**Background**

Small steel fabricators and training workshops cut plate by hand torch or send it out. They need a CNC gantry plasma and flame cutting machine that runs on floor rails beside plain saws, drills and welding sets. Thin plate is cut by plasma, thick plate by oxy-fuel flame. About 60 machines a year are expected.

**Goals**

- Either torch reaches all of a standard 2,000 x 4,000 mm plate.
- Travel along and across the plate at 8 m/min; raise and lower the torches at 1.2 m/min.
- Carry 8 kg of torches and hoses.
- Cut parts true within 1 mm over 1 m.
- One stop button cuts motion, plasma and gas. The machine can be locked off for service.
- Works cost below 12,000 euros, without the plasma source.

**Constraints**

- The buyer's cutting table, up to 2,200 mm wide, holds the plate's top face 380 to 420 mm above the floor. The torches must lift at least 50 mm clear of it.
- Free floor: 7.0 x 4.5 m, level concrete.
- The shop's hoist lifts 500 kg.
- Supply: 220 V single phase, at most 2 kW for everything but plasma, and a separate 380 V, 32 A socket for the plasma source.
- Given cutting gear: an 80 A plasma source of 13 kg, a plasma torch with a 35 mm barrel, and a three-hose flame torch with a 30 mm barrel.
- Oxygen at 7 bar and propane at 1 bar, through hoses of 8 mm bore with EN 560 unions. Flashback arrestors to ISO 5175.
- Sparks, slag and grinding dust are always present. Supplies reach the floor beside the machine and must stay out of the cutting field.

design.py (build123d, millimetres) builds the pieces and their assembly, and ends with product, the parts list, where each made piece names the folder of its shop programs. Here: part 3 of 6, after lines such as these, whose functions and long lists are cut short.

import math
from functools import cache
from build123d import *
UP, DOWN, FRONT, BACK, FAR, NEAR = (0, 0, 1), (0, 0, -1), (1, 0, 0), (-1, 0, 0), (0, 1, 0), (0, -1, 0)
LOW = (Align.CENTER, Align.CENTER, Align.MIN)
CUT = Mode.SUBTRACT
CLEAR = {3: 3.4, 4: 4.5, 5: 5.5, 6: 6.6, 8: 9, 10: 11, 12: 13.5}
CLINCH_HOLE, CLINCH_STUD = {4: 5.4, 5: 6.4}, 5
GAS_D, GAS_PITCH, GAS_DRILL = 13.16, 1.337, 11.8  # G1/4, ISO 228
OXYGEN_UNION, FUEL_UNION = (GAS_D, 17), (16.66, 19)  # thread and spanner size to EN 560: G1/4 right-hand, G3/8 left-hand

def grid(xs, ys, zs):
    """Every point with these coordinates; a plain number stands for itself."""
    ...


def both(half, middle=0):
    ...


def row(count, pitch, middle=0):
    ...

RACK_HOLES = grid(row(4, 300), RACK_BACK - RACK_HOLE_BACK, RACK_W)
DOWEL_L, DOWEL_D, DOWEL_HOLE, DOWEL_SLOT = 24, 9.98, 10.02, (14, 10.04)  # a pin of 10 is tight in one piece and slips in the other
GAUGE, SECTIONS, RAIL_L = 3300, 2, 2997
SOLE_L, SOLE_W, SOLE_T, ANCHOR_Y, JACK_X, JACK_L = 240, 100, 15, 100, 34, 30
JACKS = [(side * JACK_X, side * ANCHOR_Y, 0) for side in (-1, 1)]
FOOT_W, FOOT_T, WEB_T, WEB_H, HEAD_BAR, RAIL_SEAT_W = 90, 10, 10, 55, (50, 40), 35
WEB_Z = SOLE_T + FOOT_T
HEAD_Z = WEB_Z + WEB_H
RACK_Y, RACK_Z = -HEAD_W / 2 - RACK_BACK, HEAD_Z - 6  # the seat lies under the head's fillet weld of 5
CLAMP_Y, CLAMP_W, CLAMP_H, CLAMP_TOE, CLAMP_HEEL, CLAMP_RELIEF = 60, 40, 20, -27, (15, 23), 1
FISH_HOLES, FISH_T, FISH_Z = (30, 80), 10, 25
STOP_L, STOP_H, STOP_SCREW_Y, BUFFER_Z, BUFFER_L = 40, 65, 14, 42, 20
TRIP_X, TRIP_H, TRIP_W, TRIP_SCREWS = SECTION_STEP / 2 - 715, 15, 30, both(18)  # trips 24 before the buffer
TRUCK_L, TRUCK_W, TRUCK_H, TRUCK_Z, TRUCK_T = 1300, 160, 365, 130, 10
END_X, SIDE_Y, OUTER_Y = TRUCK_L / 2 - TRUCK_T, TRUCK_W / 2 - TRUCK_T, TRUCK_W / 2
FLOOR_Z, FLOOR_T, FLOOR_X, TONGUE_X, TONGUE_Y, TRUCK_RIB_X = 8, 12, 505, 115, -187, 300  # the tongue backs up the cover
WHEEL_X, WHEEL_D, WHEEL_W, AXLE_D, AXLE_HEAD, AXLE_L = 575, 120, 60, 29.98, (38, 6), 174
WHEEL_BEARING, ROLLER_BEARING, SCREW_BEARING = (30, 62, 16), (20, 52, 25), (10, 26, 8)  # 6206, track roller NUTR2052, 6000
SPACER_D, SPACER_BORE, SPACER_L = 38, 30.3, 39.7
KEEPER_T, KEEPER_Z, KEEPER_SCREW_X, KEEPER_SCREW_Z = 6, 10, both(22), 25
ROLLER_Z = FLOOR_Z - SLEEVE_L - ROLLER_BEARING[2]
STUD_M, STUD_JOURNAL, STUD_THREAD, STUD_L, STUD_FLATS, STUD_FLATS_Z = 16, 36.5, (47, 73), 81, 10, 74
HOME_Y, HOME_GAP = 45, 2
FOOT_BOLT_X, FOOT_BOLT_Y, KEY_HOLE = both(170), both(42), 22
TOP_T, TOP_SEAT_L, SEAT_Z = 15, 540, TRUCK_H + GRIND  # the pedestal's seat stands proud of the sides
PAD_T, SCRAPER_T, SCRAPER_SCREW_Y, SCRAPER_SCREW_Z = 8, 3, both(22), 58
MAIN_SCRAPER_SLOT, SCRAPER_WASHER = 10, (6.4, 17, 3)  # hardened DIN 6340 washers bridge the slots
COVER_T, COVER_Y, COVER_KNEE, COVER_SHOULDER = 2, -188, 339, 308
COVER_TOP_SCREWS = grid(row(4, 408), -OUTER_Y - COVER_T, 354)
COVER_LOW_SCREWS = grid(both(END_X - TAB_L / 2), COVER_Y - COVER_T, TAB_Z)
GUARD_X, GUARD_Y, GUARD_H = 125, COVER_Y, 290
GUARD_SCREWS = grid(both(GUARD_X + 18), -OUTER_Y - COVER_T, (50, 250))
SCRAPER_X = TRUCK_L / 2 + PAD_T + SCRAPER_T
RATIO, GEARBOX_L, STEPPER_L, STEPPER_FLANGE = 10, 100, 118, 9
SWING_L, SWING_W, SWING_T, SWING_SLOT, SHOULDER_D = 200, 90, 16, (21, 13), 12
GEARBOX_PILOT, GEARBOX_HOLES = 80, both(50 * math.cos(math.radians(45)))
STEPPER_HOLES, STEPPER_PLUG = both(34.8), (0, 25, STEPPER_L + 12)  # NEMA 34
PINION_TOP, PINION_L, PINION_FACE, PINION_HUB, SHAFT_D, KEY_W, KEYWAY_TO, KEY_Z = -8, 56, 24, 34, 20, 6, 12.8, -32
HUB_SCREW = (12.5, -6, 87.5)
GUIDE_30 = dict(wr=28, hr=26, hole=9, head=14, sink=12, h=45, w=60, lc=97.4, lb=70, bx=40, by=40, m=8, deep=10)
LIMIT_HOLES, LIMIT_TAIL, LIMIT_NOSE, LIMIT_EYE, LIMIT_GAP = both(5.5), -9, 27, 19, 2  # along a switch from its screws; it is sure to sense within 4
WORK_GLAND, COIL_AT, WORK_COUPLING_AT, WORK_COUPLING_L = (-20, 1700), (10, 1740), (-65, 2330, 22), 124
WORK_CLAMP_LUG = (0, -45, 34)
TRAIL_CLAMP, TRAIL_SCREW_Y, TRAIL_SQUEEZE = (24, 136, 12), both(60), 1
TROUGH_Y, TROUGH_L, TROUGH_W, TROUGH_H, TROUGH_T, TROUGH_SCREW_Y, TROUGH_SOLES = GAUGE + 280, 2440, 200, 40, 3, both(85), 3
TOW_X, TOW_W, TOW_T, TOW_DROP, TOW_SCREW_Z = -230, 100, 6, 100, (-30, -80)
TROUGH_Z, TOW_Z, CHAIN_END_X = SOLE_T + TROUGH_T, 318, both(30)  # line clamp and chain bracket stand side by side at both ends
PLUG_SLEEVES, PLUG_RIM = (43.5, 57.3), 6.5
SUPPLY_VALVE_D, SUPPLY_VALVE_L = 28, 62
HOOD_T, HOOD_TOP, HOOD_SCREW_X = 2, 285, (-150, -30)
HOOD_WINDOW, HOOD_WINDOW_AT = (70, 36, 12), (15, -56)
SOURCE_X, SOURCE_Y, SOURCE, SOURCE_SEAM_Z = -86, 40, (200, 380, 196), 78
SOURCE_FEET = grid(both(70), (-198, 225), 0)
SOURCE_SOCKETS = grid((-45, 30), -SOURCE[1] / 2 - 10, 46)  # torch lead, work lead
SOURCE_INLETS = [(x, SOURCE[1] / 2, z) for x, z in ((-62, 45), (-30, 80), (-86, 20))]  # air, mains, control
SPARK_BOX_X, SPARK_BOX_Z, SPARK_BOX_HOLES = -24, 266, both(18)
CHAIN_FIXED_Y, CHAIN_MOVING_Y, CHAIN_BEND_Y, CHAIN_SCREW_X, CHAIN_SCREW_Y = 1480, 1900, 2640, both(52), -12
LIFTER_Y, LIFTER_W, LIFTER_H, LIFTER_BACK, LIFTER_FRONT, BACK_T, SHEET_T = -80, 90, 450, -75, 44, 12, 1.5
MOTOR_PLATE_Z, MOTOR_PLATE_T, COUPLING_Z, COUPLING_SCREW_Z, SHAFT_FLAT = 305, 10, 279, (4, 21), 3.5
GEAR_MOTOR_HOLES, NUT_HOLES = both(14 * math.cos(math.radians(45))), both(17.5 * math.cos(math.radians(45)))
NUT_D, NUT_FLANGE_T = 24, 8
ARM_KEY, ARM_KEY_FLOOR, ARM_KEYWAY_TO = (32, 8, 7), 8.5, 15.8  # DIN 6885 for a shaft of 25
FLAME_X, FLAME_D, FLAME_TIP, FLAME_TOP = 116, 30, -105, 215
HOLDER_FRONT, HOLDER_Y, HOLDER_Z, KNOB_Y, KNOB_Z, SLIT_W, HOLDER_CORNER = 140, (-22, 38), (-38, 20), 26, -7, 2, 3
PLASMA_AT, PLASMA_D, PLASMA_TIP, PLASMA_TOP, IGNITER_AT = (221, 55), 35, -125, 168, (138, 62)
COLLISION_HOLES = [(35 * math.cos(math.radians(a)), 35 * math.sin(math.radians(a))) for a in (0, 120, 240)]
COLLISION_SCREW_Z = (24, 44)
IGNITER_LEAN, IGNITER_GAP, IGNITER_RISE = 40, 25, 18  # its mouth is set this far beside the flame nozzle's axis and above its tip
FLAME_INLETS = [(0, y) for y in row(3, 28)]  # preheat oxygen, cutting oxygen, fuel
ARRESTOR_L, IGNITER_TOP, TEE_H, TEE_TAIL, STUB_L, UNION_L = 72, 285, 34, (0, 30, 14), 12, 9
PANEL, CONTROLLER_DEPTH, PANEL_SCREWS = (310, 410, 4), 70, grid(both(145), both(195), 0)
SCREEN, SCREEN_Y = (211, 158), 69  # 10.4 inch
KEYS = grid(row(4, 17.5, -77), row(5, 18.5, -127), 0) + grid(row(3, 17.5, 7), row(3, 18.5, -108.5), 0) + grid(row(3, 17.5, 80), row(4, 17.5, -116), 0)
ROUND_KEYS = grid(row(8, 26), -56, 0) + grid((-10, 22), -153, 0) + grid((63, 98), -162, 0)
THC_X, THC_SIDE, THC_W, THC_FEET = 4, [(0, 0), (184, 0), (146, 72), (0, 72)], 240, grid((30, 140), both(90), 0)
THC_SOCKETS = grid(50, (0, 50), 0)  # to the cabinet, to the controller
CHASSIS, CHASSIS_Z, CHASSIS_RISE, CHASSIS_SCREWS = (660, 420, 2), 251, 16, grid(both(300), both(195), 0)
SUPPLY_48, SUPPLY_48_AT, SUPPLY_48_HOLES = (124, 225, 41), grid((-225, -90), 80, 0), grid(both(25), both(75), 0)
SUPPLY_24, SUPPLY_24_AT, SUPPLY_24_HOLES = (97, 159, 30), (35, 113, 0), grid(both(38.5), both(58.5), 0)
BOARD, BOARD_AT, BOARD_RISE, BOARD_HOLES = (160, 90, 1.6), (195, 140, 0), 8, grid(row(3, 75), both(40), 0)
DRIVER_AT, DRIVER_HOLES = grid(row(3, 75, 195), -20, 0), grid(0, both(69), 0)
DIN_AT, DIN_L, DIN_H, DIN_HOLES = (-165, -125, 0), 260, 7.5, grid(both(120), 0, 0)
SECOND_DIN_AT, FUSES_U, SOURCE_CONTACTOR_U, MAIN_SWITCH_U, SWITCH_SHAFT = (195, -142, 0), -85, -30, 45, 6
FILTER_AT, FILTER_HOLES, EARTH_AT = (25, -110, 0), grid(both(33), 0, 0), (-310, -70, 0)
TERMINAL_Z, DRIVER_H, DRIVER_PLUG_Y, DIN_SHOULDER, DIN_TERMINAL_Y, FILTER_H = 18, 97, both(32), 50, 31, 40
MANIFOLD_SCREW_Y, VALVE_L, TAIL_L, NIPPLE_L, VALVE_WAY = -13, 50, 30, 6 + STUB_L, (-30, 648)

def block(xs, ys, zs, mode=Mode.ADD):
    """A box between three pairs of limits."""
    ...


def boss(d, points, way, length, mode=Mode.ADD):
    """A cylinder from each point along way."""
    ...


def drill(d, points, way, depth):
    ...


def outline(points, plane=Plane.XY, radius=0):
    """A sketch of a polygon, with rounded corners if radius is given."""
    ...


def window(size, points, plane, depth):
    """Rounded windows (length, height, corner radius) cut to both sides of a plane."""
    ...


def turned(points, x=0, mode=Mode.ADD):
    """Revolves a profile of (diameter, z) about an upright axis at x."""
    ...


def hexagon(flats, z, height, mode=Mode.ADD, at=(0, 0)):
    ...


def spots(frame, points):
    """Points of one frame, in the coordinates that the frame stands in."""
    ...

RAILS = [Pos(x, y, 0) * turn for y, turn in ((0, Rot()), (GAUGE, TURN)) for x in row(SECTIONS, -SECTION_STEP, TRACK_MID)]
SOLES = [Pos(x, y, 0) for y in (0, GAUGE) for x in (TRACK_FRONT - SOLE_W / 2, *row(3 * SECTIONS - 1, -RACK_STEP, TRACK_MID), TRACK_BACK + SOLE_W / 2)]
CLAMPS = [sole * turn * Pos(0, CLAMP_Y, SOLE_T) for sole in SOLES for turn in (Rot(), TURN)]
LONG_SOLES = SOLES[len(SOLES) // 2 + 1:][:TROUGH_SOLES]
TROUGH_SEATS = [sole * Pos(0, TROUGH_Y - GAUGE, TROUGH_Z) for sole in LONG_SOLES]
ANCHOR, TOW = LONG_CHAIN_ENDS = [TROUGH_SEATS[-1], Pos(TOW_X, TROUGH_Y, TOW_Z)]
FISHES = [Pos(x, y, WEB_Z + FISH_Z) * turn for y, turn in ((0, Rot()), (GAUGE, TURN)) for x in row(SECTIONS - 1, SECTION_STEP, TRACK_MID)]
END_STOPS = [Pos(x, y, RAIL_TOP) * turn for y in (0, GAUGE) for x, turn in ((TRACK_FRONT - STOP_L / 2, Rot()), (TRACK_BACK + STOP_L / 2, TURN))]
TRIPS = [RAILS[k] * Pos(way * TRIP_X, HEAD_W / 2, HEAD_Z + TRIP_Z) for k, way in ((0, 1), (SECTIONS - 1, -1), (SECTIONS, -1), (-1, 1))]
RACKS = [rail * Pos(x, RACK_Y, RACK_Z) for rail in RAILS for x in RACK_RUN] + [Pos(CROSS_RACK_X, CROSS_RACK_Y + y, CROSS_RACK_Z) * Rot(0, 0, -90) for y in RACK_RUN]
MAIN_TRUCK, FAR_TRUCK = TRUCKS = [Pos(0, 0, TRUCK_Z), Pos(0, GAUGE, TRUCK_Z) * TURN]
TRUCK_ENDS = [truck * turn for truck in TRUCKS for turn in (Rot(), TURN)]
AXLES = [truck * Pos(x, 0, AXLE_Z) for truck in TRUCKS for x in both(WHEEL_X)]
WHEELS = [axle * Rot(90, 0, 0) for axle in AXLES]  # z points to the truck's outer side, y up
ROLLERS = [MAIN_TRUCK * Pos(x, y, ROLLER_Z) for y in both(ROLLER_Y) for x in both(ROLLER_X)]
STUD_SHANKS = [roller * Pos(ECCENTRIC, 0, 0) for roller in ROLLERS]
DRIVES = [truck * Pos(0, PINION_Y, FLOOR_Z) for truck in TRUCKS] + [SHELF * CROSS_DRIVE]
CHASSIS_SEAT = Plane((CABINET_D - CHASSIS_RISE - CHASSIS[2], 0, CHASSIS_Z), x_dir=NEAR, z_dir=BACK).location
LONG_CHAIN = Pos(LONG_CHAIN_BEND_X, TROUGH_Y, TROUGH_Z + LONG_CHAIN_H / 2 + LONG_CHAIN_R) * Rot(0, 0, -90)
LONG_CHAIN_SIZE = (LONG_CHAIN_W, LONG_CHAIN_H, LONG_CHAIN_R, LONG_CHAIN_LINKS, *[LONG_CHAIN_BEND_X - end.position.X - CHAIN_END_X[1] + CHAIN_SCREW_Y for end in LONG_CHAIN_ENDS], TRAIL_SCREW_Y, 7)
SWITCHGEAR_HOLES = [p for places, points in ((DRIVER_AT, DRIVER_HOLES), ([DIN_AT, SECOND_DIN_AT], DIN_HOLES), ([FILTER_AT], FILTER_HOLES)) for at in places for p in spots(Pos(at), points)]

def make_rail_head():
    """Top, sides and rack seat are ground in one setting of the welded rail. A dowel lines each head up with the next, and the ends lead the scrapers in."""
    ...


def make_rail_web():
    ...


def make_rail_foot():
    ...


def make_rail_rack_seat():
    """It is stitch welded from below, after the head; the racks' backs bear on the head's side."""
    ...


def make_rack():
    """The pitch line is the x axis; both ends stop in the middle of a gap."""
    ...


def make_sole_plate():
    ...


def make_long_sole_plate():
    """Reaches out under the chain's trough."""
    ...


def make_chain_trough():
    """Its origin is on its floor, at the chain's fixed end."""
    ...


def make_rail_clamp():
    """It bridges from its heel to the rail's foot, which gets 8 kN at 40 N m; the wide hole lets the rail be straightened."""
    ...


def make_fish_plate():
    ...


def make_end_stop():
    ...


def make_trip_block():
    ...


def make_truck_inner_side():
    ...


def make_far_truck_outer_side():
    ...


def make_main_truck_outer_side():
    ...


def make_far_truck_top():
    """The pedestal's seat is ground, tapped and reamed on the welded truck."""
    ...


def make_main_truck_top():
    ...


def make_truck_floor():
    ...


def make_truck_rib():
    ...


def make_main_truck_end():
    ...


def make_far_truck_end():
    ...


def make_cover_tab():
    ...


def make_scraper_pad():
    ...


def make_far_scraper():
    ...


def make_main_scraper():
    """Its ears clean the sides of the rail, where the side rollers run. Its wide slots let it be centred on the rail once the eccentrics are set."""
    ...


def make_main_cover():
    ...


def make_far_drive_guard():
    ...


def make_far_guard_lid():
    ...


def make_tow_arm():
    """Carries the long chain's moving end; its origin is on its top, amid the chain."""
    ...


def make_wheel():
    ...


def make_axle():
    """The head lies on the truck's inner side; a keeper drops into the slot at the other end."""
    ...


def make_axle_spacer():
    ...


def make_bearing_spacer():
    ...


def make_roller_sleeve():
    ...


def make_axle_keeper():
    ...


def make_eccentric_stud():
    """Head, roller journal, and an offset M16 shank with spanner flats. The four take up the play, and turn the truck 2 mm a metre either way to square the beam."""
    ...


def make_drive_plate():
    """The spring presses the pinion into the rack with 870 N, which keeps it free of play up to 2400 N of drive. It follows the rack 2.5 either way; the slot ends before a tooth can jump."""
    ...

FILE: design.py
def make_chassis_plate():
    holes = [(6.6, [(0, 0, 0)], CHASSIS_SCREWS), (CLEAR[4], SUPPLY_48_AT, SUPPLY_48_HOLES), (CLEAR[3], [SUPPLY_24_AT], SUPPLY_24_HOLES), (4.2, [BOARD_AT], BOARD_HOLES),
             (CLINCH_HOLE[4], [(0, 0, 0)], SWITCHGEAR_HOLES), (CLINCH_STUD, [EARTH_AT], [(0, 0, 0)])]
    with BuildPart() as plate:
        with BuildSketch():
            RectangleRounded(*CHASSIS[:2], 6)
        extrude(amount=-CHASSIS[2])
        for d, places, points in holes:
            drill(d, [p for at in places for p in spots(Pos(at), points)], DOWN, CHASSIS[2])
    return plate.part


def make_relay_board():
    with BuildPart() as board:
        Box(*BOARD, align=LOW)
        drill(3.2, BOARD_HOLES, UP, BOARD[2])
    return board.part


# ---------------------------------------------------------------- standard parts
def shank(d, length):
    return [(d, 0), (d, 0.1 * d - length), (0.8 * d, -length), (0, -length)]


@cache
def make_cap_screw(d, length):  # ISO 4762
    head, key = {3: (5.5, 2.5), 4: (7, 3), 5: (8.5, 4), 6: (10, 5), 8: (13, 6), 10: (16, 8), 12: (18, 10)}[d]
    with BuildPart() as screw:
        turned([(0, d), (0.9 * head, d), (head, 0.9 * d), (head, 0), *shank(d, length)])
        hexagon(key, d, -0.55 * d, CUT)
    return screw.part


@cache
def make_button_screw(d, length):  # ISO 7380
    head, high, key = {3: (5.7, 1.65, 2), 4: (7.6, 2.2, 2.5), 5: (9.5, 2.75, 3), 6: (10.5, 3.3, 4)}[d]
    with BuildPart() as screw:
        with BuildSketch(Plane.XZ):
            with BuildLine():
                Polyline((head / 2, 0.15 * high), (head / 2, 0), *[(w / 2, z) for w, z in shank(d, length)], (0, high), (0.62 * key, high))
                RadiusArc((0.62 * key, high), (head / 2, 0.15 * high), 0.6 * head)
            make_face()
        revolve(axis=Axis.Z)
        hexagon(key, high, -0.6 * high, CUT)
    return screw.part


def make_hex_screw(d, length, flats, high):  # ISO 4017, threaded up to the head
    with BuildPart() as screw:
        turned([(0, 0), *shank(d, length)])
        hexagon(flats, 0, high)
    return screw.part


def make_set_screw(d, length):  # ISO 4026
    with BuildPart() as screw:
        turned([(0, 0), *shank(d, length)])
        hexagon(d / 2, 0, -2.3, CUT)
    return screw.part


def make_shoulder_screw():  # ISO 7379
    with BuildPart() as screw:
        turned([(0, 24.1), (17, 24.1), (18, 23.6), (18, 16.1), (SHOULDER_D, 16.1), (SHOULDER_D, 0), (7.9, 0), (7.9, -3), (10, -3), (10, -15), (8, -16), (0, -16)])
        hexagon(6, 24.1, -4.9, CUT)
    return screw.part


def make_nut(d, flats, height, collar=(0, 0)):
    with BuildPart() as nut:
        hexagon(flats, 0, height)
        if collar[1]:
            boss(collar[0], [(0, 0, height)], UP, collar[1])
        Hole(d / 2)
    return nut.part


def make_ring(bore, d, height):
    with BuildPart() as ring:
        turned([(bore, 0), (d, 0), (d, height), (bore, height)])
    return ring.part


def make_clinch_nut(m, d):
    with BuildPart() as nut:
        turned([(m, -0.9), (CLINCH_HOLE[m], -0.9), (CLINCH_HOLE[m], 0), (d, 0), (d, 2), (m, 2)])
    return nut.part


def make_clinch_stud():
    with BuildPart() as stud:
        turned([(0, 0), (CLINCH_STUD, 0), (CLINCH_STUD, 9.4), (3.8, 10), (0, 10)])
    return stud.part


def make_dowel():
    with BuildPart() as dowel:
        turned([(0, 0), (8, 0), (10, 1), (10, DOWEL_L - 1), (8, DOWEL_L), (0, DOWEL_L)])
    return dowel.part


def make_inner_ring(bore, d, width):
    return make_ring(bore, bore + 0.32 * (d - bore), width)


def make_outer_ring(bore, d, width):
    """With balls and seals."""
    inside, rim = bore + 0.32 * (d - bore) + 0.06, d - 0.3 * (d - bore)
    with BuildPart() as ring:
        turned([(inside, 0.3), (rim, 0.3), (rim, 0), (d - 1, 0), (d, 0.5), (d, width - 0.5), (d - 1, width), (rim, width), (rim, width - 0.3), (inside, width - 0.3)])
    return ring.part


def make_key():
    with BuildPart() as key:
        with BuildSketch(Plane.YZ.offset(SHAFT_D / 2 - 3.5)):
            SlotOverall(28, KEY_W, rotation=90)
        extrude(amount=KEY_W)
    return key.part


def make_arm_key():
    with BuildPart() as key:
        with BuildSketch():
            SlotOverall(*ARM_KEY[:2])
        extrude(amount=ARM_KEY[2])
    return key.part


def make_buffer(d, height, m, stud):
    with BuildPart() as buffer:
        turned([(0, height), (d - 4, height), (d, height - 2), (d, 0), *shank(m, stud)])
    return buffer.part


def make_grommet(hole, bore, panel=SHEET_T, lip=3):
    with BuildPart() as grommet:
        turned([(bore, 2), (hole + 2 * lip, 2), (hole + 2 * lip, 0), (hole, 0), (hole, -panel), (hole + 2 * lip, -panel), (hole + 2 * lip, -panel - 2), (bore, -panel - 2)])
    return grommet.part


def make_hole_plug(panel):
    with BuildPart() as plug:
        turned([(0, 1.5), (KEY_HOLE + 3, 1.5), (KEY_HOLE + 5, 0), (KEY_HOLE, 0), (KEY_HOLE, -panel), (KEY_HOLE + 1.6, -panel), (KEY_HOLE - 1, -panel - 3), (KEY_HOLE - 4, -panel - 3), (KEY_HOLE - 4, 0), (0, 0)])
    return plug.part


def make_cable_gland(lead):
    with BuildPart() as gland:
        turned([(0, -13), (20, -13), (20, 0), (22, 0), (22, 21), (15, 27), (0, 27)])
        hexagon(25, 0, 6)
        hexagon(25, 10, 9)
        Hole(lead / 2)
    return gland.part


def make_edge_grommet():
    long, high, r = HOOD_WINDOW
    with BuildPart() as strip:
        for grow, (back, front) in ((3, (-HOOD_T - 2, -HOOD_T)), (0, (-HOOD_T, 0)), (3, (0, 2))):
            with BuildSketch(Plane.YZ.offset(back)):
                RectangleRounded(long + 2 * grow, high + 2 * grow, r + grow)
                RectangleRounded(long - 4, high - 4, r - 2, mode=CUT)
            extrude(amount=front - back)
    return strip.part


def ferrule(start, end):
    """The sleeve that is crimped over a hose of 13 on its tail."""
    turned([(7, start), (15, start), (15, end), (13, end), (13, start + 1), (7, start + 1)])


def union_nut(union):
    """Draws a cone on to the stub that ends at z = 0; a left-hand nut is notched."""
    d, flats = union
    hexagon(flats, -UNION_L, UNION_L + 5)
    drill(d, [(0, 0, 0)], DOWN, UNION_L)
    if union == FUEL_UNION:
        turned([(flats + 0.6, -2), (flats + 4, -3.5), (flats + 4, -0.5)], mode=CUT)


def make_gas_nipple(union):
    """It is sealed into a G1/4 port for good, and gives the hose the thread of its gas."""
    d, flats = union
    with BuildPart() as nipple:
        hexagon(flats, 0, NIPPLE_L - STUB_L)
        boss(GAS_D, [(0, 0, 0)], DOWN, 9)
        boss(d, [(0, 0, 0)], UP, NIPPLE_L)
        Hole(3)
    return nipple.part


def make_gallery_plug():
    with BuildPart() as plug:
        turned([(0, 0), *shank(GAS_D, 9)])
        hexagon(7, 0, -5, CUT)
    return plug.part


def make_hose_tail(union):
    with BuildPart() as tail:
        union_nut(union)
        turned([(0, 0), (8, 0), (8, 14), (9, 14), (8, 21), (9, 21), (7.5, TAIL_L), (0, TAIL_L)])
        ferrule(7, TAIL_L)
        Hole(3)
    return tail.part


def make_hand_knob(d, high, neck, stud):
    """A fluted knob on an M8 stud."""
    with BuildPart() as knob:
        turned([(0, neck + high), (d - 6, neck + high), (d, neck + high - 3), (d, neck), (16, neck), (16, 0), *shank(8, stud)])
        with PolarLocations(d / 2 + 1, 16):
            Hole(2.5)
    return knob.part


# ---------------------------------------------------------------- bought drive parts
def guide_section(size, play):
    w, h = size["wr"] / 2 + play, size["hr"]
    waist = 0.73 * size["wr"] / 2 + play
    half = [(w, -play), (w, 0.45 * h), (waist, 0.58 * h), (waist, 0.68 * h), (w, 0.8 * h), (w, 0.95 * h + play), (w - 0.05 * h, h + play)]
    return outline(half + [(-y, z) for y, z in half[::-1]], Plane.YZ)


def make_guide_rail(size, length, holes):
    with BuildPart() as rail:
        extrude(guide_section(size, 0), amount=length / 2, both=True)
        with Locations(*grid(holes, 0, size["hr"])):
            CounterBoreHole(size["hole"] / 2, size["head"] / 2, size["sink"], depth=size["hr"])
    return rail.part


def block_holes(size):
    return grid(both(size["bx"] / 2), both(size["by"] / 2), size["h"])


def make_guide_block(size):
    with BuildPart() as runner:
        block(both(size["lb"] / 2), both(size["w"] / 2), (0.15 * size["h"], size["h"]))
        block(both(size["lc"] / 2), both(size["w"] / 2 - 1), (0.15 * size["h"], size["h"] - 2))  # end caps and seals
        extrude(guide_section(size, 0.05), amount=size["lc"], both=True, mode=CUT)
        drill(size["m"], block_holes(size), DOWN, size["deep"])
        if size is GUIDE_30:
            boss(7, [(size["lc"] / 2, 0, size["h"] - 10)], FRONT, 10)  # grease nipple
    return runner.part


def square_flange(side, z, height):
    with BuildSketch(Plane.XY.offset(z), mode=Mode.PRIVATE) as sketch:
        RectangleRounded(side, side, 7)
    extrude(sketch.sketch, amount=height)


def make_gearbox_housing():
    with BuildPart() as housing:
        square_flange(90, 0, 22)
        boss(84, [(0, 0, 22)], UP, 48)
        square_flange(86, 70, GEARBOX_L - 70)
        boss(GEARBOX_PILOT, [(0, 0, 0)], DOWN, 3)
        Hole(12.53)
        drill(32.06, [(0, 0, 45)], UP, GEARBOX_L)
        drill(44, [(0, 0, 78)], UP, GEARBOX_L)
        drill(10, [HUB_SCREW], NEAR, 40)  # way for the key to the hub's screw
        drill(73.05, [(0, 0, GEARBOX_L)], DOWN, 3)
        drill(6, grid(GEARBOX_HOLES, GEARBOX_HOLES, 0), UP, 14)
        drill(6, grid(STEPPER_HOLES, STEPPER_HOLES, GEARBOX_L), DOWN, 14)
    return housing.part


def make_gearbox_output():
    with BuildPart() as output:
        turned([(0, 45), (25, 45), (25, PINION_TOP), (SHAFT_D, PINION_TOP), (SHAFT_D, -47), (SHAFT_D - 2, -48), (0, -48)])
        drill(6, [(0, 0, -48)], UP, 20)
        with Locations((0, 0, KEY_Z)):
            add(make_key(), mode=CUT)
    return output.part


def make_gearbox_input():
    with BuildPart() as hub:
        turned([(0, 45.5), (32, 45.5), (32, 80), (40, 80), (40, 95), (14, 95), (14, 60), (0, 60)])
        block((0, 20), both(0.75), (60, 95), CUT)
        drill(9.5, [HUB_SCREW], NEAR, 20)
        drill(CLEAR[5], [HUB_SCREW], FAR, -HUB_SCREW[1])
        drill(5, [HUB_SCREW], FAR, 30)
    return hub.part


def make_stepper_stator():
    with BuildPart() as stator:
        square_flange(86, 0, STEPPER_FLANGE)
        square_flange(85, STEPPER_FLANGE, STEPPER_L - 29)
        square_flange(86, STEPPER_L - 20, 20)
        with Locations(*grid(both(38), both(38), STEPPER_FLANGE)):
            Box(20, 20, STEPPER_L, align=LOW, mode=CUT)
        boss(73, [(0, 0, 0)], DOWN, 2)
        boss(16, [STEPPER_PLUG], DOWN, 12)  # keyed four-pin plug
        drill(6.5, grid(STEPPER_HOLES, STEPPER_HOLES, 0), UP, STEPPER_FLANGE)
        drill(14.06, [(0, 0, -2)], UP, STEPPER_L - 2)
        drill(52.6, [(0, 0, 14)], UP, 84)
    return stator.part


def make_stepper_rotor():
    with BuildPart() as rotor:
        turned([(0, -37), (13, -37), (14, -36.5), (14, 14.1), (52, 14.1), (52, 97.9), (14, 97.9), (14, 112), (0, 112)])
    return rotor.part


def make_lift_motor():
    with BuildPart() as motor:
        turned([(8.06, -2.5), (22, -2.5), (22, 0), (36, 0), (36, 33), (35, 33), (35, 88), (31, 90), (0, 90), (0, 20.1), (8.06, 20.1)])
        drill(3, grid(GEAR_MOTOR_HOLES, GEAR_MOTOR_HOLES, 0), UP, 7)
    return motor.part


def make_lift_motor_shaft():
    with BuildPart() as shaft:
        turned([(0, -20), (7, -20), (8, -19.5), (8, 20), (0, 20)])
        block((SHAFT_FLAT, 5), both(4), (-20, -6), CUT)
    return shaft.part


def make_coupling():
    with BuildPart() as coupling:
        turned([(8, 0), (20, 0), (20, 8), (17, 9), (17, 16), (20, 17), (20, 25), (8, 25)])
        drill(4, grid(0, 0, COUPLING_SCREW_Z), FRONT, 10)
    return coupling.part


def make_lead_screw():
    """Its bearing shoulder is z = 0."""
    with BuildPart() as screw:
        turned([(0, -240), (13, -240), (16, -238.5), (16, -10), (14, -10), (14, 0), (10, 0), (10, 26), (8, 26), (8, 39.5), (7, 40), (0, 40)])
        block((SHAFT_FLAT, 5), both(4), (28, 40), CUT)
    return screw.part


def make_lead_nut():
    with BuildPart() as nut:
        turned([(16.1, -14), (NUT_D - 1, -14), (NUT_D, -13.5), (NUT_D, 0), (44, 0), (44, NUT_FLANGE_T), (NUT_D, NUT_FLANGE_T), (NUT_D, 22), (16.1, 22)])
        drill(CLEAR[5], grid(NUT_HOLES, NUT_HOLES, 0), UP, NUT_FLANGE_T)
    return nut.part


@cache
def drag_chain(wide, high, radius, count, lower, upper, screws, hole):
    """About the centre of its bend: the lower run is fixed, and the upper one moves."""
    bend = math.pi * radius
    pitch = (lower + bend + upper) / count

    def at(s):
        angle = min(max((s - lower) / bend, 0), 1)
        return Rot(0, 0, 180 * angle) * Pos(s - lower - angle * bend, -radius)

    links, pins = [at((k + 0.5) * pitch) for k in range(count)], [at(k * pitch) for k in range(count + 1)]
    edges = [[p[:2] for link, pin in zip(links, pins[1:]) for p in spots(link, grid(both(pitch / 2 - high / 6), side * high / 2, 0)) + spots(pin, [(0, side * (high / 2 - 8), 0)])] for side in (-1, 1)]
    with BuildPart() as chain:
        with BuildSketch(Plane.YZ.offset(-wide / 2), Plane.YZ.offset(wide / 2 - 8)):
            add(outline(edges[0] + edges[1][::-1]))
            with Locations(*pins[1:-1]):
                Circle(6, mode=CUT)
        extrude(amount=8)
        with BuildSketch(Plane.YZ):
            with Locations(*[link * Pos(0, y) for link in links for y in both(high / 2 - 3)]):
                Rectangle(18, 4)
        extrude(amount=wide / 2 - 4, both=True)
        for run, z in ((lower, -radius - high / 2), (upper, radius - high / 2)):
            block(both(wide / 2), (-run + 2 * CHAIN_SCREW_Y, -run + high / 3), (z, z + 4))
            drill(hole, grid(screws, CHAIN_SCREW_Y - run, z), UP, 4)
        split(bisect_by=Plane.XY.offset(-radius - high / 2))
    return chain.part


def make_chain_run(size, keep):
    _, high, radius, *_ = size
    with BuildPart() as half:
        add(drag_chain(*size))
        split(bisect_by=Plane.XY.offset(high / 2 - radius), keep=keep)
    return half.part


# ---------------------------------------------------------------- bought cutting gear
def make_flame_torch():
    with BuildPart() as torch:
        turned([(0, FLAME_TIP + 25), (24, FLAME_TIP + 25), (24, FLAME_TIP + 50), (FLAME_D, FLAME_TIP + 54), (FLAME_D, FLAME_TOP - 65), (38, FLAME_TOP - 62), (38, FLAME_TOP - 50), (0, FLAME_TOP - 50)])
        hexagon(25, FLAME_TIP + 28, 14)
        block(both(13), both(38), (FLAME_TOP - 50, FLAME_TOP))
        for (_, y), z in zip(FLAME_INLETS, (-38, -14, -38)):  # needle valves
            boss(9, [(13, y, FLAME_TOP + z)], FRONT, 16)
            boss(22, [(29, y, FLAME_TOP + z)], FRONT, 10)
        for p, (d, _) in zip(FLAME_INLETS, (OXYGEN_UNION, OXYGEN_UNION, FUEL_UNION)):
            boss(d, [(*p, FLAME_TOP)], UP, STUB_L)
            drill(6, [(*p, FLAME_TOP)], UP, STUB_L)
    return torch.part


def make_flame_nozzle():
    with BuildPart() as nozzle:
        turned([(1.4, 0), (9, 0), (15, 12), (15, 25), (1.4, 25)])
    return nozzle.part


def make_flashback_arrestor(union):
    with BuildPart() as arrestor:
        union_nut(union)
        turned([(0, 0), (14, 0), (14, 7), (20, 10), (20, ARRESTOR_L - 23), (8, ARRESTOR_L - 19), (8, ARRESTOR_L), (0, ARRESTOR_L)])
        ferrule(ARRESTOR_L - 19, ARRESTOR_L)
        Hole(2.5)
    return arrestor.part


def make_pilot_gas_tee():
    d, flats = FUEL_UNION
    with BuildPart() as tee:
        union_nut(FUEL_UNION)
        boss(d, [(0, 0, 0)], UP, TEE_H)
        hexagon(flats, 6, TEE_H - STUB_L - 6)
        boss(7, [TEE_TAIL], NEAR, TEE_TAIL[1])
        boss(11, [TEE_TAIL], NEAR, 17)  # ferrule
        Hole(3)
        drill(3.5, [TEE_TAIL], NEAR, TEE_TAIL[1])
    return tee.part


def make_igniter():
    """Pilot burner with its spark electrode, set for height between two nuts; the tube is cranked toward the gas that leaves the torch's nozzle."""
    to_torch = Vector(FLAME_X, 0) - Vector(IGNITER_AT)
    reach, z = to_torch.length - IGNITER_GAP, FLAME_TIP + IGNITER_RISE - HOLDER_Z[1]
    with BuildPart() as igniter:
        turned([(0, -15), (12, -15), (12, 75), (19, 78), (19, 92), (14, 95), (14, 150), (18, 152), (18, 168), (9, 170), (9, IGNITER_TOP), (0, IGNITER_TOP)])
        boss(14, [(0, 0, 85)], FRONT, 22)  # needle valve
        with BuildLine() as tube:
            FilletPolyline((0, 0, -15), (0, 0, z + reach / math.tan(math.radians(IGNITER_LEAN))), to_torch.normalized() * reach + Vector(0, 0, z), radius=30)
        with BuildSketch(Plane.XY.offset(-15)):
            Circle(5)
        sweep(path=tube.line)
        boss(20, [tube.line @ 1], -(tube.line % 1), 40)
    return igniter.part


def make_igniter_valve():
    with BuildPart() as valve:
        block(both(12), both(12), (0, 44))
        block((12, 42), both(15), (6, 38))
        boss(8, [(0, 0, 44)], UP, 16)
    return valve.part


def make_plasma_torch():
    with BuildPart() as torch:
        turned([(0, PLASMA_TIP + 85), (PLASMA_D, PLASMA_TIP + 85), (PLASMA_D, 90), (30, 92), (30, PLASMA_TOP - 6), (20, PLASMA_TOP), (0, PLASMA_TOP)])
    return torch.part


def make_plasma_shield_cup():
    with BuildPart() as cup:
        turned([(0, 3), (2, 3), (2, 0), (12, 0), (30, 10), (34.5, 22), (34.5, 80), (32, 85), (0, 85)])
    return cup.part


def make_collision_holder():
    with BuildPart() as holder:
        turned([(40, 0), (92, 0), (92, 8), (84, 10), (84, 14), (90, 16), (90, 36), (70, 52), (66, 52), (66, 58), (PLASMA_D, 58), (PLASMA_D, 14), (40, 14)])
        drill(5, [(*p, 0) for p in COLLISION_HOLES], UP, 8)
        drill(5, grid(0, 0, COLLISION_SCREW_Z), FAR, 46)
        for way in (NEAR, FRONT, BACK):  # the sunk screws that set its three switches
            drill(12, [Vector(way) * 38 + Vector(0, 0, 24)], way, 8)
    return holder.part


def make_plasma_source():
    wide, long, high = SOURCE
    with BuildPart() as source:
        block(both(wide / 2), (20 - long / 2, long / 2), (3, high))
        fillet(source.edges().filter_by(Axis.Y).group_by(Axis.Z)[-1], 10)
        with Locations(*grid(both(wide / 2), row(3, 100, 10), row(4, 12, 50))):  # vents
            Box(4, 80, 5, mode=CUT)
        with Locations(*grid(both(wide / 2), 10, SOURCE_SEAM_Z)):  # seam between cover and base
            Box(3, long - 20, 3, mode=CUT)
        with Locations(*[(x, 15, 0) for x, y, _ in SOURCE_FEET if y > 0]):  # skids
            Box(24, long + 60, 3, align=LOW)
        drill(6, SOURCE_FEET, UP, 3)
        for d, lead, inlet in zip((16, 26, 16), (10, 14, 5), SOURCE_INLETS):  # glands
            boss(d, [inlet], FAR, 14)
            drill(lead, [inlet], FAR, 14)
    return source.part


def source_handle(y):
    high = SOURCE[2]
    with BuildPart() as handle:
        block(both(55), both(9, y), (high, high + 32))
        fillet(handle.edges().filter_by(Axis.Y).group_by(Axis.Z)[-1], 14)
        window((84, 20, 6), [(0, high + 11)], Plane.XZ.offset(-y), 9)
    return handle.part


def make_plasma_source_rear_handle():
    return source_handle(SOURCE[1] / 2 - 11)


def make_plasma_source_dial():
    with BuildPart() as dial:
        turned([(0, 0), (30, 0), (30, 4), (26, 5), (24, 18), (0, 18)])
    return dial.part


def make_plasma_source_front():
    """Front moulding with lamps, sockets and grille, and the carrying handle."""
    wide, long, high = SOURCE
    face = -long / 2
    with BuildPart() as front:
        block(both(wide / 2), (face, face + 20), (3, high))
        fillet(front.edges().filter_by(Axis.Y).group_by(Axis.Z)[-1], 10)
        window((170, 66, 6), [(0, 146)], Plane.XZ.offset(-face), 5)
        window((170, 6, 2), [(0, z) for z in row(3, 12, 88)], Plane.XZ.offset(-face), 5)
        boss(8, grid((-60, -35, -10), face + 5, 158), NEAR, 4)
        boss(28, SOURCE_SOCKETS, FAR, 10)
        add(source_handle(face + 11))
    return front.part


def make_small_box():
    with BuildPart() as box:
        Box(52, 40, 26, align=LOW)
        fillet(box.edges().filter_by(Axis.Z), 3)
        drill(CLEAR[4], grid(SPARK_BOX_HOLES, 0, 0), UP, 26)
        drill(8.5, grid(SPARK_BOX_HOLES, 0, 6), UP, 20)
    return box.part


def make_gas_valve():
    """Along y from its male inlet."""
    with BuildPart() as valve:
        block(both(13), (0, VALVE_L), both(13))
        boss(GAS_D, [(0, 0, 0)], NEAR, 9)
        drill(6, [(0, -9, 0)], FAR, VALVE_L + 9)
        drill(GAS_D, [(0, VALVE_L, 0)], NEAR, 12)
    return valve.part


def make_gas_valve_coil():
    with BuildPart() as coil:
        Box(28, 34, 36, align=LOW)
        fillet(coil.edges().filter_by(Axis.Z), 6)
        hexagon(12, 36, 5)
    return coil.part


def make_supply_valve(union=None):
    """A ball valve at the shop end of a line. Turned shut, its lever lies over a lug, and a padlock goes through both. Air has a plug for a quick coupling in place of the union."""
    with BuildPart() as valve:
        if union:
            union_nut(union)
        else:
            turned([(0, -24), (8, -24), (8, -12), (10, -10), (10, 0), (0, 0)])
        turned([(0, 0), (16, 0), (16, 8), (SUPPLY_VALVE_D, 10), (SUPPLY_VALVE_D, 38), (15, 40), (15, SUPPLY_VALVE_L), (0, SUPPLY_VALVE_L)])
        boss(10, [(0, 0, 24)], BACK, 22)
        block((-24, -20), both(8), (14, 69))
        block((-19, -13), (-28, 0), both(8, 24))
        drill(8, [(-24, 0, 44), (-19, -20, 24)], FRONT, 6)
        Hole(3)
    return valve.part


# ---------------------------------------------------------------- bought electrics
def make_home_switch():
    """Its upper nut lies on z = 0; it senses downward."""
    tip = HEAD_Z + TRIP_H + HOME_GAP - TRUCK_Z - FLOOR_Z - FLOOR_T
    with BuildPart() as switch:
        turned([(0, tip), (10.5, tip), (10.5, tip + 5), (12, tip + 5), (12, 14), (8, 18), (0, 18)])
        hexagon(17, 0, 4)
    return switch.part


def make_limit_switch():
    with BuildPart() as switch:
        block(both(9), (LIMIT_TAIL, LIMIT_NOSE), (0, 18))
        chamfer(switch.edges().filter_by(Axis.Z).group_by(Axis.Y)[-1], 2)
        drill(CLEAR[3], grid(LIMIT_HOLES, 0, 0), UP, 18)
    return switch.part


def make_controller():
    with BuildPart() as controller:
        with BuildSketch():
            RectangleRounded(*PANEL[:2], 4)
        extrude(amount=PANEL[2])
        block(both(130), both(180), (-CONTROLLER_DEPTH, 0))
        drill(CLEAR[4], PANEL_SCREWS, UP, PANEL[2])
        block(both(116), (-176, -44), (0, 1), CUT)  # room of the key mat
        with Locations(*KEYS):
            Box(14.4, 14.4, PANEL[2], align=LOW, mode=CUT)
        drill(17.4, ROUND_KEYS, UP, PANEL[2])
    return controller.part


def make_controller_bezel():
    with BuildPart() as bezel:
        with BuildSketch():
            RectangleRounded(SCREEN[0] + 33, SCREEN[1] + 33, 3)
            Rectangle(*SCREEN, mode=CUT)
        extrude(amount=2)
    return bezel.part


def make_controller_screen():
    with BuildPart() as screen:
        Box(SCREEN[0] - 2.4, SCREEN[1] - 2.4, 1, align=LOW)
    return screen.part


def make_controller_keys():
    with BuildPart() as keys:
        block(both(116), (-176, -44), (0, 1))
        with BuildSketch():
            with Locations(*KEYS):
                RectangleRounded(14, 14, 2)
            with Locations(*ROUND_KEYS):
                Circle(8.5)
        extrude(amount=PANEL[2] + 1.5)
    return keys.part


def make_height_controller():
    with BuildPart() as case:
        extrude(outline(THC_SIDE, Plane.XZ, 2), amount=THC_W / 2, both=True)
        drill(4, THC_FEET, UP, 10)
        boss(20, THC_SOCKETS, DOWN, 12)
        for y, way in zip(both(THC_W / 2), (NEAR, FAR)):
            boss(7, grid((20, 150), y, 12), way, 2)  # the cover's screws
    return case.part


def make_height_controller_panel():
    with BuildPart() as panel:
        Box(THC_W - 4, 76, 1.5, align=LOW)
        with Locations((-75, 8, 1.5)):
            Box(56, 24, 1, mode=CUT)  # voltage display
        boss(9, [(8, -16, 0), (94, -3, 0), (88, -24, 0)], UP, 6)
    return panel.part


def make_dial():
    with BuildPart() as dial:
        turned([(0, 0), (20, 0), (20, 3), (16, 4), (14, 16), (0, 16)])
    return dial.part


def make_selector():
    with BuildPart() as selector:
        turned([(0, -14), (22, -14), (22, 0), (32, 0), (31, 10), (25, 13), (0, 13)])
        with Locations(Rot(0, 0, 45) * Pos(0, 0, 13)):
            Box(8, 28, 13, align=LOW)
        fillet(selector.edges().group_by(Axis.Z)[-1], 2)
    return selector.part


def make_contact_block(d, size):
    """The part of a panel switch that is screwed on from behind, with its terminals; its face is z = 0."""
    with BuildPart() as contacts:
        boss(d + 6, [(0, 0, 0)], DOWN, 6)
        block(both(size[0] / 2), both(size[1] / 2), (-size[2], -6))
        drill(d, [(0, 0, 0)], DOWN, 15)
    return contacts.part


def make_toggle():
    """In its rubber boot."""
    with BuildPart() as toggle:
        turned([(0, -12), (12, -12), (12, 0), (19, 0), (19, 5), (10, 10), (6, 14), (7, 25), (4, 27), (0, 27)])
    return toggle.part


def make_panel_button(d):
    with BuildPart() as button:
        turned([(0, -12), (d, -12), (d, 0), (d + 4, 0), (d + 3, 2), (d - 2, 2), (d - 3, 4), (0, 4)])
    return button.part


def make_stop_button_collar():
    with BuildPart() as collar:
        turned([(0, -14), (22, -14), (22, 0), (36, 0), (36, 9), (30, 12), (0, 12)])
    return collar.part


def make_stop_button_head():
    with BuildPart() as head:
        turned([(0, 12), (20, 12), (20, 17), (40, 17), (40, 30), (0, 30)])
        fillet(head.edges().sort_by(Axis.Z)[-1], 6)
    return head.part

def make_power_supply(size, holes, m):
    """Its terminals lie on a step at -y."""
    wide, long, high = size
    with BuildPart() as supply:
        Box(*size, align=LOW)
        block(both(wide / 2), (-long / 2, 17 - long / 2), (12, high), CUT)
        boss(7, grid(row(7, 9.5), 8 - long / 2, 12), UP, TERMINAL_Z - 12)
        with Locations(*grid(row(8, 10), both(long / 5, 8), high)):
            Box(4, long / 3, 3, mode=CUT)
        drill(m, holes, UP, 5.5)
    return supply.part


def make_stepper_driver():
    with BuildPart() as driver:
        block(both(26), both(75), (0, 4))
        block(both(26), both(62), (0, DRIVER_H))
        with Locations(*grid(20, 0, row(8, 10, 50))):  # fins
            Box(14, 124, 6, mode=CUT)
        drill(CLEAR[4], DRIVER_HOLES, UP, 4)
    return driver.part


def make_driver_plug():
    with BuildPart() as plug:
        Box(14, 32, 12, align=LOW)
        drill(3, grid(4, row(6, 5.08), 12), DOWN, 3)
    return plug.part


def make_din_rail():  # EN 60715, 35 x 7.5
    half = [(13.5, 0), (13.5, DIN_H - 1), (17.5, DIN_H - 1), (17.5, DIN_H), (12.5, DIN_H), (12.5, 1)]
    with BuildPart() as rail:
        extrude(outline(half + [(-y, z) for y, z in half[::-1]], Plane.YZ), amount=DIN_L / 2, both=True)
        drill(CLEAR[4], DIN_HOLES, UP, 1)
    return rail.part


def make_din_device(wide, nose, poles):
    """Switchgear that hooks round the top-hat rail, with a row of terminals on each shoulder."""
    with BuildPart() as device:
        block(both(wide / 2), both(40), (4, DIN_SHOULDER))
        block(both(wide / 2), both(22), (DIN_SHOULDER, DIN_SHOULDER + nose))
        block(both(wide / 2), both(16.8), (4, DIN_H), CUT)
        block(both(wide / 2), both(17.5), (DIN_H - 1, DIN_H), CUT)
        drill(4, grid(row(poles, wide / poles), both(DIN_TERMINAL_Y), DIN_SHOULDER), DOWN, 1)
    return device.part


def make_main_switch():
    """Its shaft reaches into the handle on the cabinet's back, which lets go of it only at OFF."""
    with BuildPart() as switch:
        add(make_din_device(90, 22, 6))
        block(both(SWITCH_SHAFT / 2), both(SWITCH_SHAFT / 2), (DIN_SHOULDER, CHASSIS_SEAT.position.X))
    return switch.part


def make_main_switch_handle():
    with BuildPart() as handle:
        turned([(0, -14), (22, -14), (22, 0), (64, 0), (64, 8), (50, 12), (0, 12)])
        block(both(7), both(28), (12, 34))
        drill(8.5, [(-7, 17, 23)], FRONT, 14)  # for a padlock
        block(both(SWITCH_SHAFT / 2), both(SWITCH_SHAFT / 2), (-14, 0), CUT)
    return handle.part


def make_mains_filter():
    with BuildPart() as case:
        block(both(26), both(36), (0, FILTER_H))
        fillet(case.edges().filter_by(Axis.Z), 4)
        block(both(39), both(10), (0, 1))
        drill(CLEAR[4], FILTER_HOLES, UP, 1)
    return case.part


def industrial_plug(sleeve, circle, pins):  # IEC 60309
    with BuildPart() as plug:
        turned([(0, 0), (24, 0), (34, 6), (34, 24), (sleeve, 34), (sleeve + PLUG_RIM, 80), (sleeve + PLUG_RIM, 88), (sleeve, 88), (sleeve, 124), (sleeve - 5.5, 124), (sleeve - 5.5, 89), (0, 89)])
        for k, d in enumerate(pins):
            boss(d, spots(Rot(0, 0, 360 * k / len(pins)), [(0, circle / 2, 89)]), UP, 34)
    return plug.part


def make_mains_plug():  # 16 A, two poles and earth
    return industrial_plug(PLUG_SLEEVES[0], 17.5, (7, 5, 5))


def make_source_plug():  # 32 A, three poles and earth
    return industrial_plug(PLUG_SLEEVES[1], 25, (8, 6, 6, 6))


def make_work_lead_coupling():
    d, half = 2 * WORK_COUPLING_AT[2], WORK_COUPLING_L / 2
    side = [(0, 0), (20, 0), (30, 20), (d, 34), (d, half - 1), (d - 4, half - 1)]
    with BuildPart() as coupling:
        turned(side + [(w, WORK_COUPLING_L - z) for w, z in side[::-1]])
    return coupling.part


def make_work_clamp():
    with BuildPart() as clamp:
        turned([(0, 0), (80, 0), (80, 14), (24, 18), (24, 44), (0, 44)])
        boss(16, [WORK_CLAMP_LUG], FAR, -WORK_CLAMP_LUG[1])
    return clamp.part


def make_earth_lug():
    with BuildPart() as lug:
        add(make_ring(5.3, 10, 1))
        block(both(2.5), (4, 18), (0, 1))
        block(both(2.5), (9, 18), (0, 5))
    return lug.part


# ---------------------------------------------------------------- placing
PLACES = {}


def fit(name, piece, places):
    """Copies of a piece; their places are kept for the lists of bodies and the order of assembly."""
    PLACES[name] = places
    return [place * piece for place in places]


def on(frames, points=((0, 0, 0),), way=UP):
    """A place at each point of each frame, with its z along way: for a screw, the way its head looks."""
    return [frame * (Pos(p) if way == UP else Plane(p, z_dir=way).location) for frame in (frames if isinstance(frames, list) else [frames]) for p in points]


def each(name, *numbers):
    return [f"{name}-{n}" for n in numbers or range(1, len(PLACES.get(name, [0])) + 1)]


def share(name, k, of):
    """The copies of a piece that belong to the k-th of so many like units."""
    count = len(each(name)) // of
    return each(name)[k * count:(k + 1) * count]


def every(*names):
    return [copy for name in names for copy in each(name)]


def put(what, way=None, travel=60):
    """Steps that bring copies from way; without one, each comes along its own z, as a screw does."""
    steps = {}
    for copy in what if isinstance(what, list) else [what] if what[0] == "@" or what[-1].isdigit() else each(what):
        name, _, number = copy.rpartition("-")
        steps.setdefault(tuple(round(v, 6) for v in way or Plane(PLACES[name][int(number) - 1]).z_dir), []).append(copy)
    return [{"put": copies, "from": side, "travel": travel} for side, copies in steps.items()]


def first(copy):
    return [{"put": [copy]}]


def group(name, *steps):
    return [{"group": name, "steps": sum(steps, [])}]


def run(body, corners, bend=40):
    """Points of a cable that goes straight from corner to corner and rounds each."""
    path = [Vector(p) for p in corners]
    through = []
    for k, (a, b) in enumerate(zip(path, path[1:])):
        way, length, ends = (b - a).normalized(), (b - a).length, (k > 0, k < len(path) - 2)
        back = min(bend, length / max(sum(ends), 1))
        for s in sorted({round(back * ends[0], 3), round(length - back * ends[1], 3)}):
            through.append([body, [round(v, 1) for v in a + way * s], [round(v, 3) for v in way]])
    return through


def cable(d, finish, *runs):
    return {"d": d, "finish": f"{finish} plastic", "through": sum(runs, [])}


if __name__ == "__main__":
    assembly = Compound(children=[
        # track
        *fit("Sole plate", make_sole_plate(), [sole for sole in SOLES if sole not in LONG_SOLES]),  # Sole plate
        *fit("Long sole plate", make_long_sole_plate(), LONG_SOLES),  # Long sole plate
        *fit("Jack screw", make_set_screw(12, JACK_L), on(on(SOLES, [(0, 0, JACK_L)]), JACKS)),  # Jack screw
        *fit("Rail foot", make_rail_foot(), on(RAILS, [(0, 0, SOLE_T)])),  # Rail foot
        *fit("Rail web", make_rail_web(), on(RAILS, [(0, 0, WEB_Z)])),  # Rail web
        *fit("Rail head", make_rail_head(), on(RAILS, [(0, 0, HEAD_Z)])),  # Rail head
        *fit("Rail rack seat", make_rail_rack_seat(), on(RAILS, [(0, -WEB_T / 2, RACK_Z)])),  # Rail rack seat
        *fit("Rail dowel", make_dowel(), on(FISHES, [(-DOWEL_L / 2, 0, WEB_H - FISH_Z + HEAD_BAR[1] / 2)], FRONT)),  # Rail dowel
        *fit("Rail clamp", make_rail_clamp(), CLAMPS),  # Rail clamp
        *fit("Rail clamp washer", make_ring(13, 37, 3), on(CLAMPS, [(0, 0, CLAMP_H)])),  # Rail clamp washer
        *fit("Rail clamp screw", make_cap_screw(12, 35), on(CLAMPS, [(0, 0, CLAMP_H + 3)])),  # Rail clamp screw
        *fit("Fish plate", make_fish_plate(), on(FISHES, [(0, WEB_T / 2, 0)])),  # Fish plate
        *fit("Fish plate screw", make_cap_screw(10, 20), on(FISHES, grid([x for s in FISH_HOLES for x in both(s)], -WEB_T / 2, 0), NEAR)),  # Fish plate screw
        *fit("Rack", make_rack(), RACKS),  # Rack
        *fit("Rack screw", make_button_screw(6, 30), on(RACKS, RACK_HOLES)),  # Rack screw
        *fit("End stop", make_end_stop(), END_STOPS),  # End stop
        *fit("End stop screw", make_cap_screw(10, 80), on(END_STOPS, grid(0, both(STOP_SCREW_Y), STOP_H))),  # End stop screw
        *fit("Track buffer", make_buffer(30, BUFFER_L, 8, 20), on(END_STOPS, [(-STOP_L / 2, 0, BUFFER_Z)], BACK)),  # Track buffer
        *fit("Trip block", make_trip_block(), TRIPS),  # Trip block
        *fit("Trip block screw", make_cap_screw(6, 40), on(TRIPS, grid(TRIP_SCREWS, TRIP_W, 0), FAR)),  # Trip block screw
        ANCHOR * make_chain_trough(),  # Chain trough-1
        *fit("Trough screw", make_cap_screw(6, 16), on(TROUGH_SEATS, grid(0, TROUGH_SCREW_Y, 0))),  # Trough screw
        LONG_CHAIN * make_chain_run(LONG_CHAIN_SIZE, Keep.BOTTOM),  # Long drag chain fixed run-1
        LONG_CHAIN * make_chain_run(LONG_CHAIN_SIZE, Keep.TOP),  # Long drag chain moving run-1
        *fit("Long chain screw", make_cap_screw(6, 16), on(LONG_CHAIN_ENDS, grid(CHAIN_END_X[1], TRAIL_SCREW_Y, 4))),  # Long chain screw
        # trucks
        *fit("Truck floor", make_truck_floor(), on(TRUCKS, [(0, 0, FLOOR_Z)])),  # Truck floor
        *fit("Truck inner side", make_truck_inner_side(), on(TRUCKS, [(0, SIDE_Y, 0)])),  # Truck inner side
        MAIN_TRUCK * Pos(0, -OUTER_Y, 0) * make_main_truck_outer_side(),  # Main truck outer side-1
        FAR_TRUCK * Pos(0, -OUTER_Y, 0) * make_far_truck_outer_side(),  # Far truck outer side-1
        *fit("Truck rib", make_truck_rib(), on(TRUCKS, grid(both(TRUCK_RIB_X), 0, FLOOR_Z + FLOOR_T))),  # Truck rib
        MAIN_TRUCK * Pos(0, 0, SEAT_Z) * make_main_truck_top(),  # Main truck top-1
        FAR_TRUCK * Pos(0, 0, SEAT_Z) * make_far_truck_top(),  # Far truck top-1
        *fit("Main truck end", make_main_truck_end(), on(MAIN_TRUCK, grid((END_X, -TRUCK_L / 2), 0, 0))),  # Main truck end
        *fit("Far truck end", make_far_truck_end(), on(TRUCK_ENDS[2:], [(END_X, 0, 0)])),  # Far truck end
        *fit("Cover tab", make_cover_tab(), on(MAIN_TRUCK * Pos(0, COVER_T, 0), COVER_LOW_SCREWS[::-1])),  # Cover tab
        *fit("Scraper pad", make_scraper_pad(), on(TRUCK_ENDS, [(TRUCK_L / 2, 0, SCRAPER_SCREW_Z)])),  # Scraper pad
        *fit("Main scraper", make_main_scraper(), on(TRUCK_ENDS[:2], [(SCRAPER_X - SCRAPER_T, 0, SCRAPER_SCREW_Z)])),  # Main scraper
        *fit("Far scraper", make_far_scraper(), on(TRUCK_ENDS[2:], [(SCRAPER_X - SCRAPER_T, 0, SCRAPER_SCREW_Z)])),  # Far scraper
        *fit("Scraper washer", make_ring(*SCRAPER_WASHER), on(TRUCK_ENDS, grid(SCRAPER_X, SCRAPER_SCREW_Y, SCRAPER_SCREW_Z), FRONT)),  # Scraper washer
        *fit("Scraper screw", make_cap_screw(6, 12), on(PLACES["Scraper washer"], [(0, 0, SCRAPER_WASHER[2])])),  # Scraper screw
        MAIN_TRUCK * make_main_cover(),  # Main cover-1
        FAR_TRUCK * make_far_drive_guard(),  # Far drive guard-1
        FAR_TRUCK * Pos(0, 0, GUARD_H) * make_far_guard_lid(),  # Far guard lid-1
        TOW * make_tow_arm(),  # Tow arm-1
        *fit("Tow arm screw", make_cap_screw(8, 16), on(TOW, grid(CHAIN_END_X, GAUGE + OUTER_Y + TOW_T - TROUGH_Y, TOW_SCREW_Z), FAR)),  # Tow arm screw
        *fit("Cover washer", make_ring(5.3, 10, 1), on(MAIN_TRUCK, COVER_TOP_SCREWS + COVER_LOW_SCREWS, NEAR) + on(FAR_TRUCK, GUARD_SCREWS, NEAR)),  # Cover washer
        *fit("Cover screw", make_button_screw(5, 10), on(PLACES["Cover washer"], [(0, 0, 1)])),  # Cover screw
        *fit("Wheel", make_wheel(), WHEELS),  # Wheel
        *fit("Wheel bearing outer ring", make_outer_ring(*WHEEL_BEARING), on(WHEELS, grid(0, 0, (-WHEEL_W / 2, WHEEL_W / 2 - WHEEL_BEARING[2])))),  # Wheel bearing outer ring
        *fit("Wheel bearing inner ring", make_inner_ring(*WHEEL_BEARING), PLACES["Wheel bearing outer ring"]),  # Wheel bearing inner ring
        *fit("Bearing spacer", make_bearing_spacer(), on(WHEELS, [(0, 0, WHEEL_BEARING[2] - WHEEL_W / 2)])),  # Bearing spacer
        *fit("Axle spacer", make_axle_spacer(), on(WHEELS, grid(0, 0, (-WHEEL_W / 2 - SPACER_L, WHEEL_W / 2)))),  # Axle spacer
        *fit("Axle", make_axle(), on(WHEELS, [(0, 0, -OUTER_Y)])),  # Axle
        *fit("Axle keeper", make_axle_keeper(), on(AXLES, [(0, -OUTER_Y, 0)])),  # Axle keeper
        *fit("Keeper screw", make_cap_screw(6, 16), on(AXLES, grid(KEEPER_SCREW_X, -OUTER_Y - KEEPER_T, KEEPER_SCREW_Z), NEAR)),  # Keeper screw
        *fit("Eccentric stud", make_eccentric_stud(), ROLLERS),  # Eccentric stud
        *fit("Side roller outer ring", make_outer_ring(*ROLLER_BEARING), ROLLERS),  # Side roller outer ring
        *fit("Side roller inner ring", make_inner_ring(*ROLLER_BEARING), ROLLERS),  # Side roller inner ring
        *fit("Roller sleeve", make_roller_sleeve(), on(ROLLERS, [(0, 0, ROLLER_BEARING[2])])),  # Roller sleeve
        *fit("Roller lock nut", make_nut(STUD_M, 24, 14.8, (22.6, 4.8)), on(STUD_SHANKS, [(0, 0, FLOOR_Z + FLOOR_T - ROLLER_Z)])),  # Roller lock nut
        *fit("Home switch", make_home_switch(), on(TRUCKS, [(0, HOME_Y, FLOOR_Z + FLOOR_T)])),  # Home switch
        *fit("Home switch nut", make_nut(12, 17, 4), on(TRUCKS, [(0, HOME_Y, FLOOR_Z)], DOWN)),  # Home switch nut
        # drives: main truck, far truck, carriage
        *fit("Drive plate", make_drive_plate(), DRIVES),  # Drive plate
        *fit("Gearbox housing", make_gearbox_housing(), DRIVES),  # Gearbox housing
        *fit("Gearbox output shaft", make_gearbox_output(), DRIVES),  # Gearbox output shaft
        *fit("Gearbox input hub", make_gearbox_input(), DRIVES),  # Gearbox input hub
        *fit("Hub clamp screw", make_cap_screw(5, 16), on(DRIVES, [HUB_SCREW], NEAR)),  # Hub clamp screw
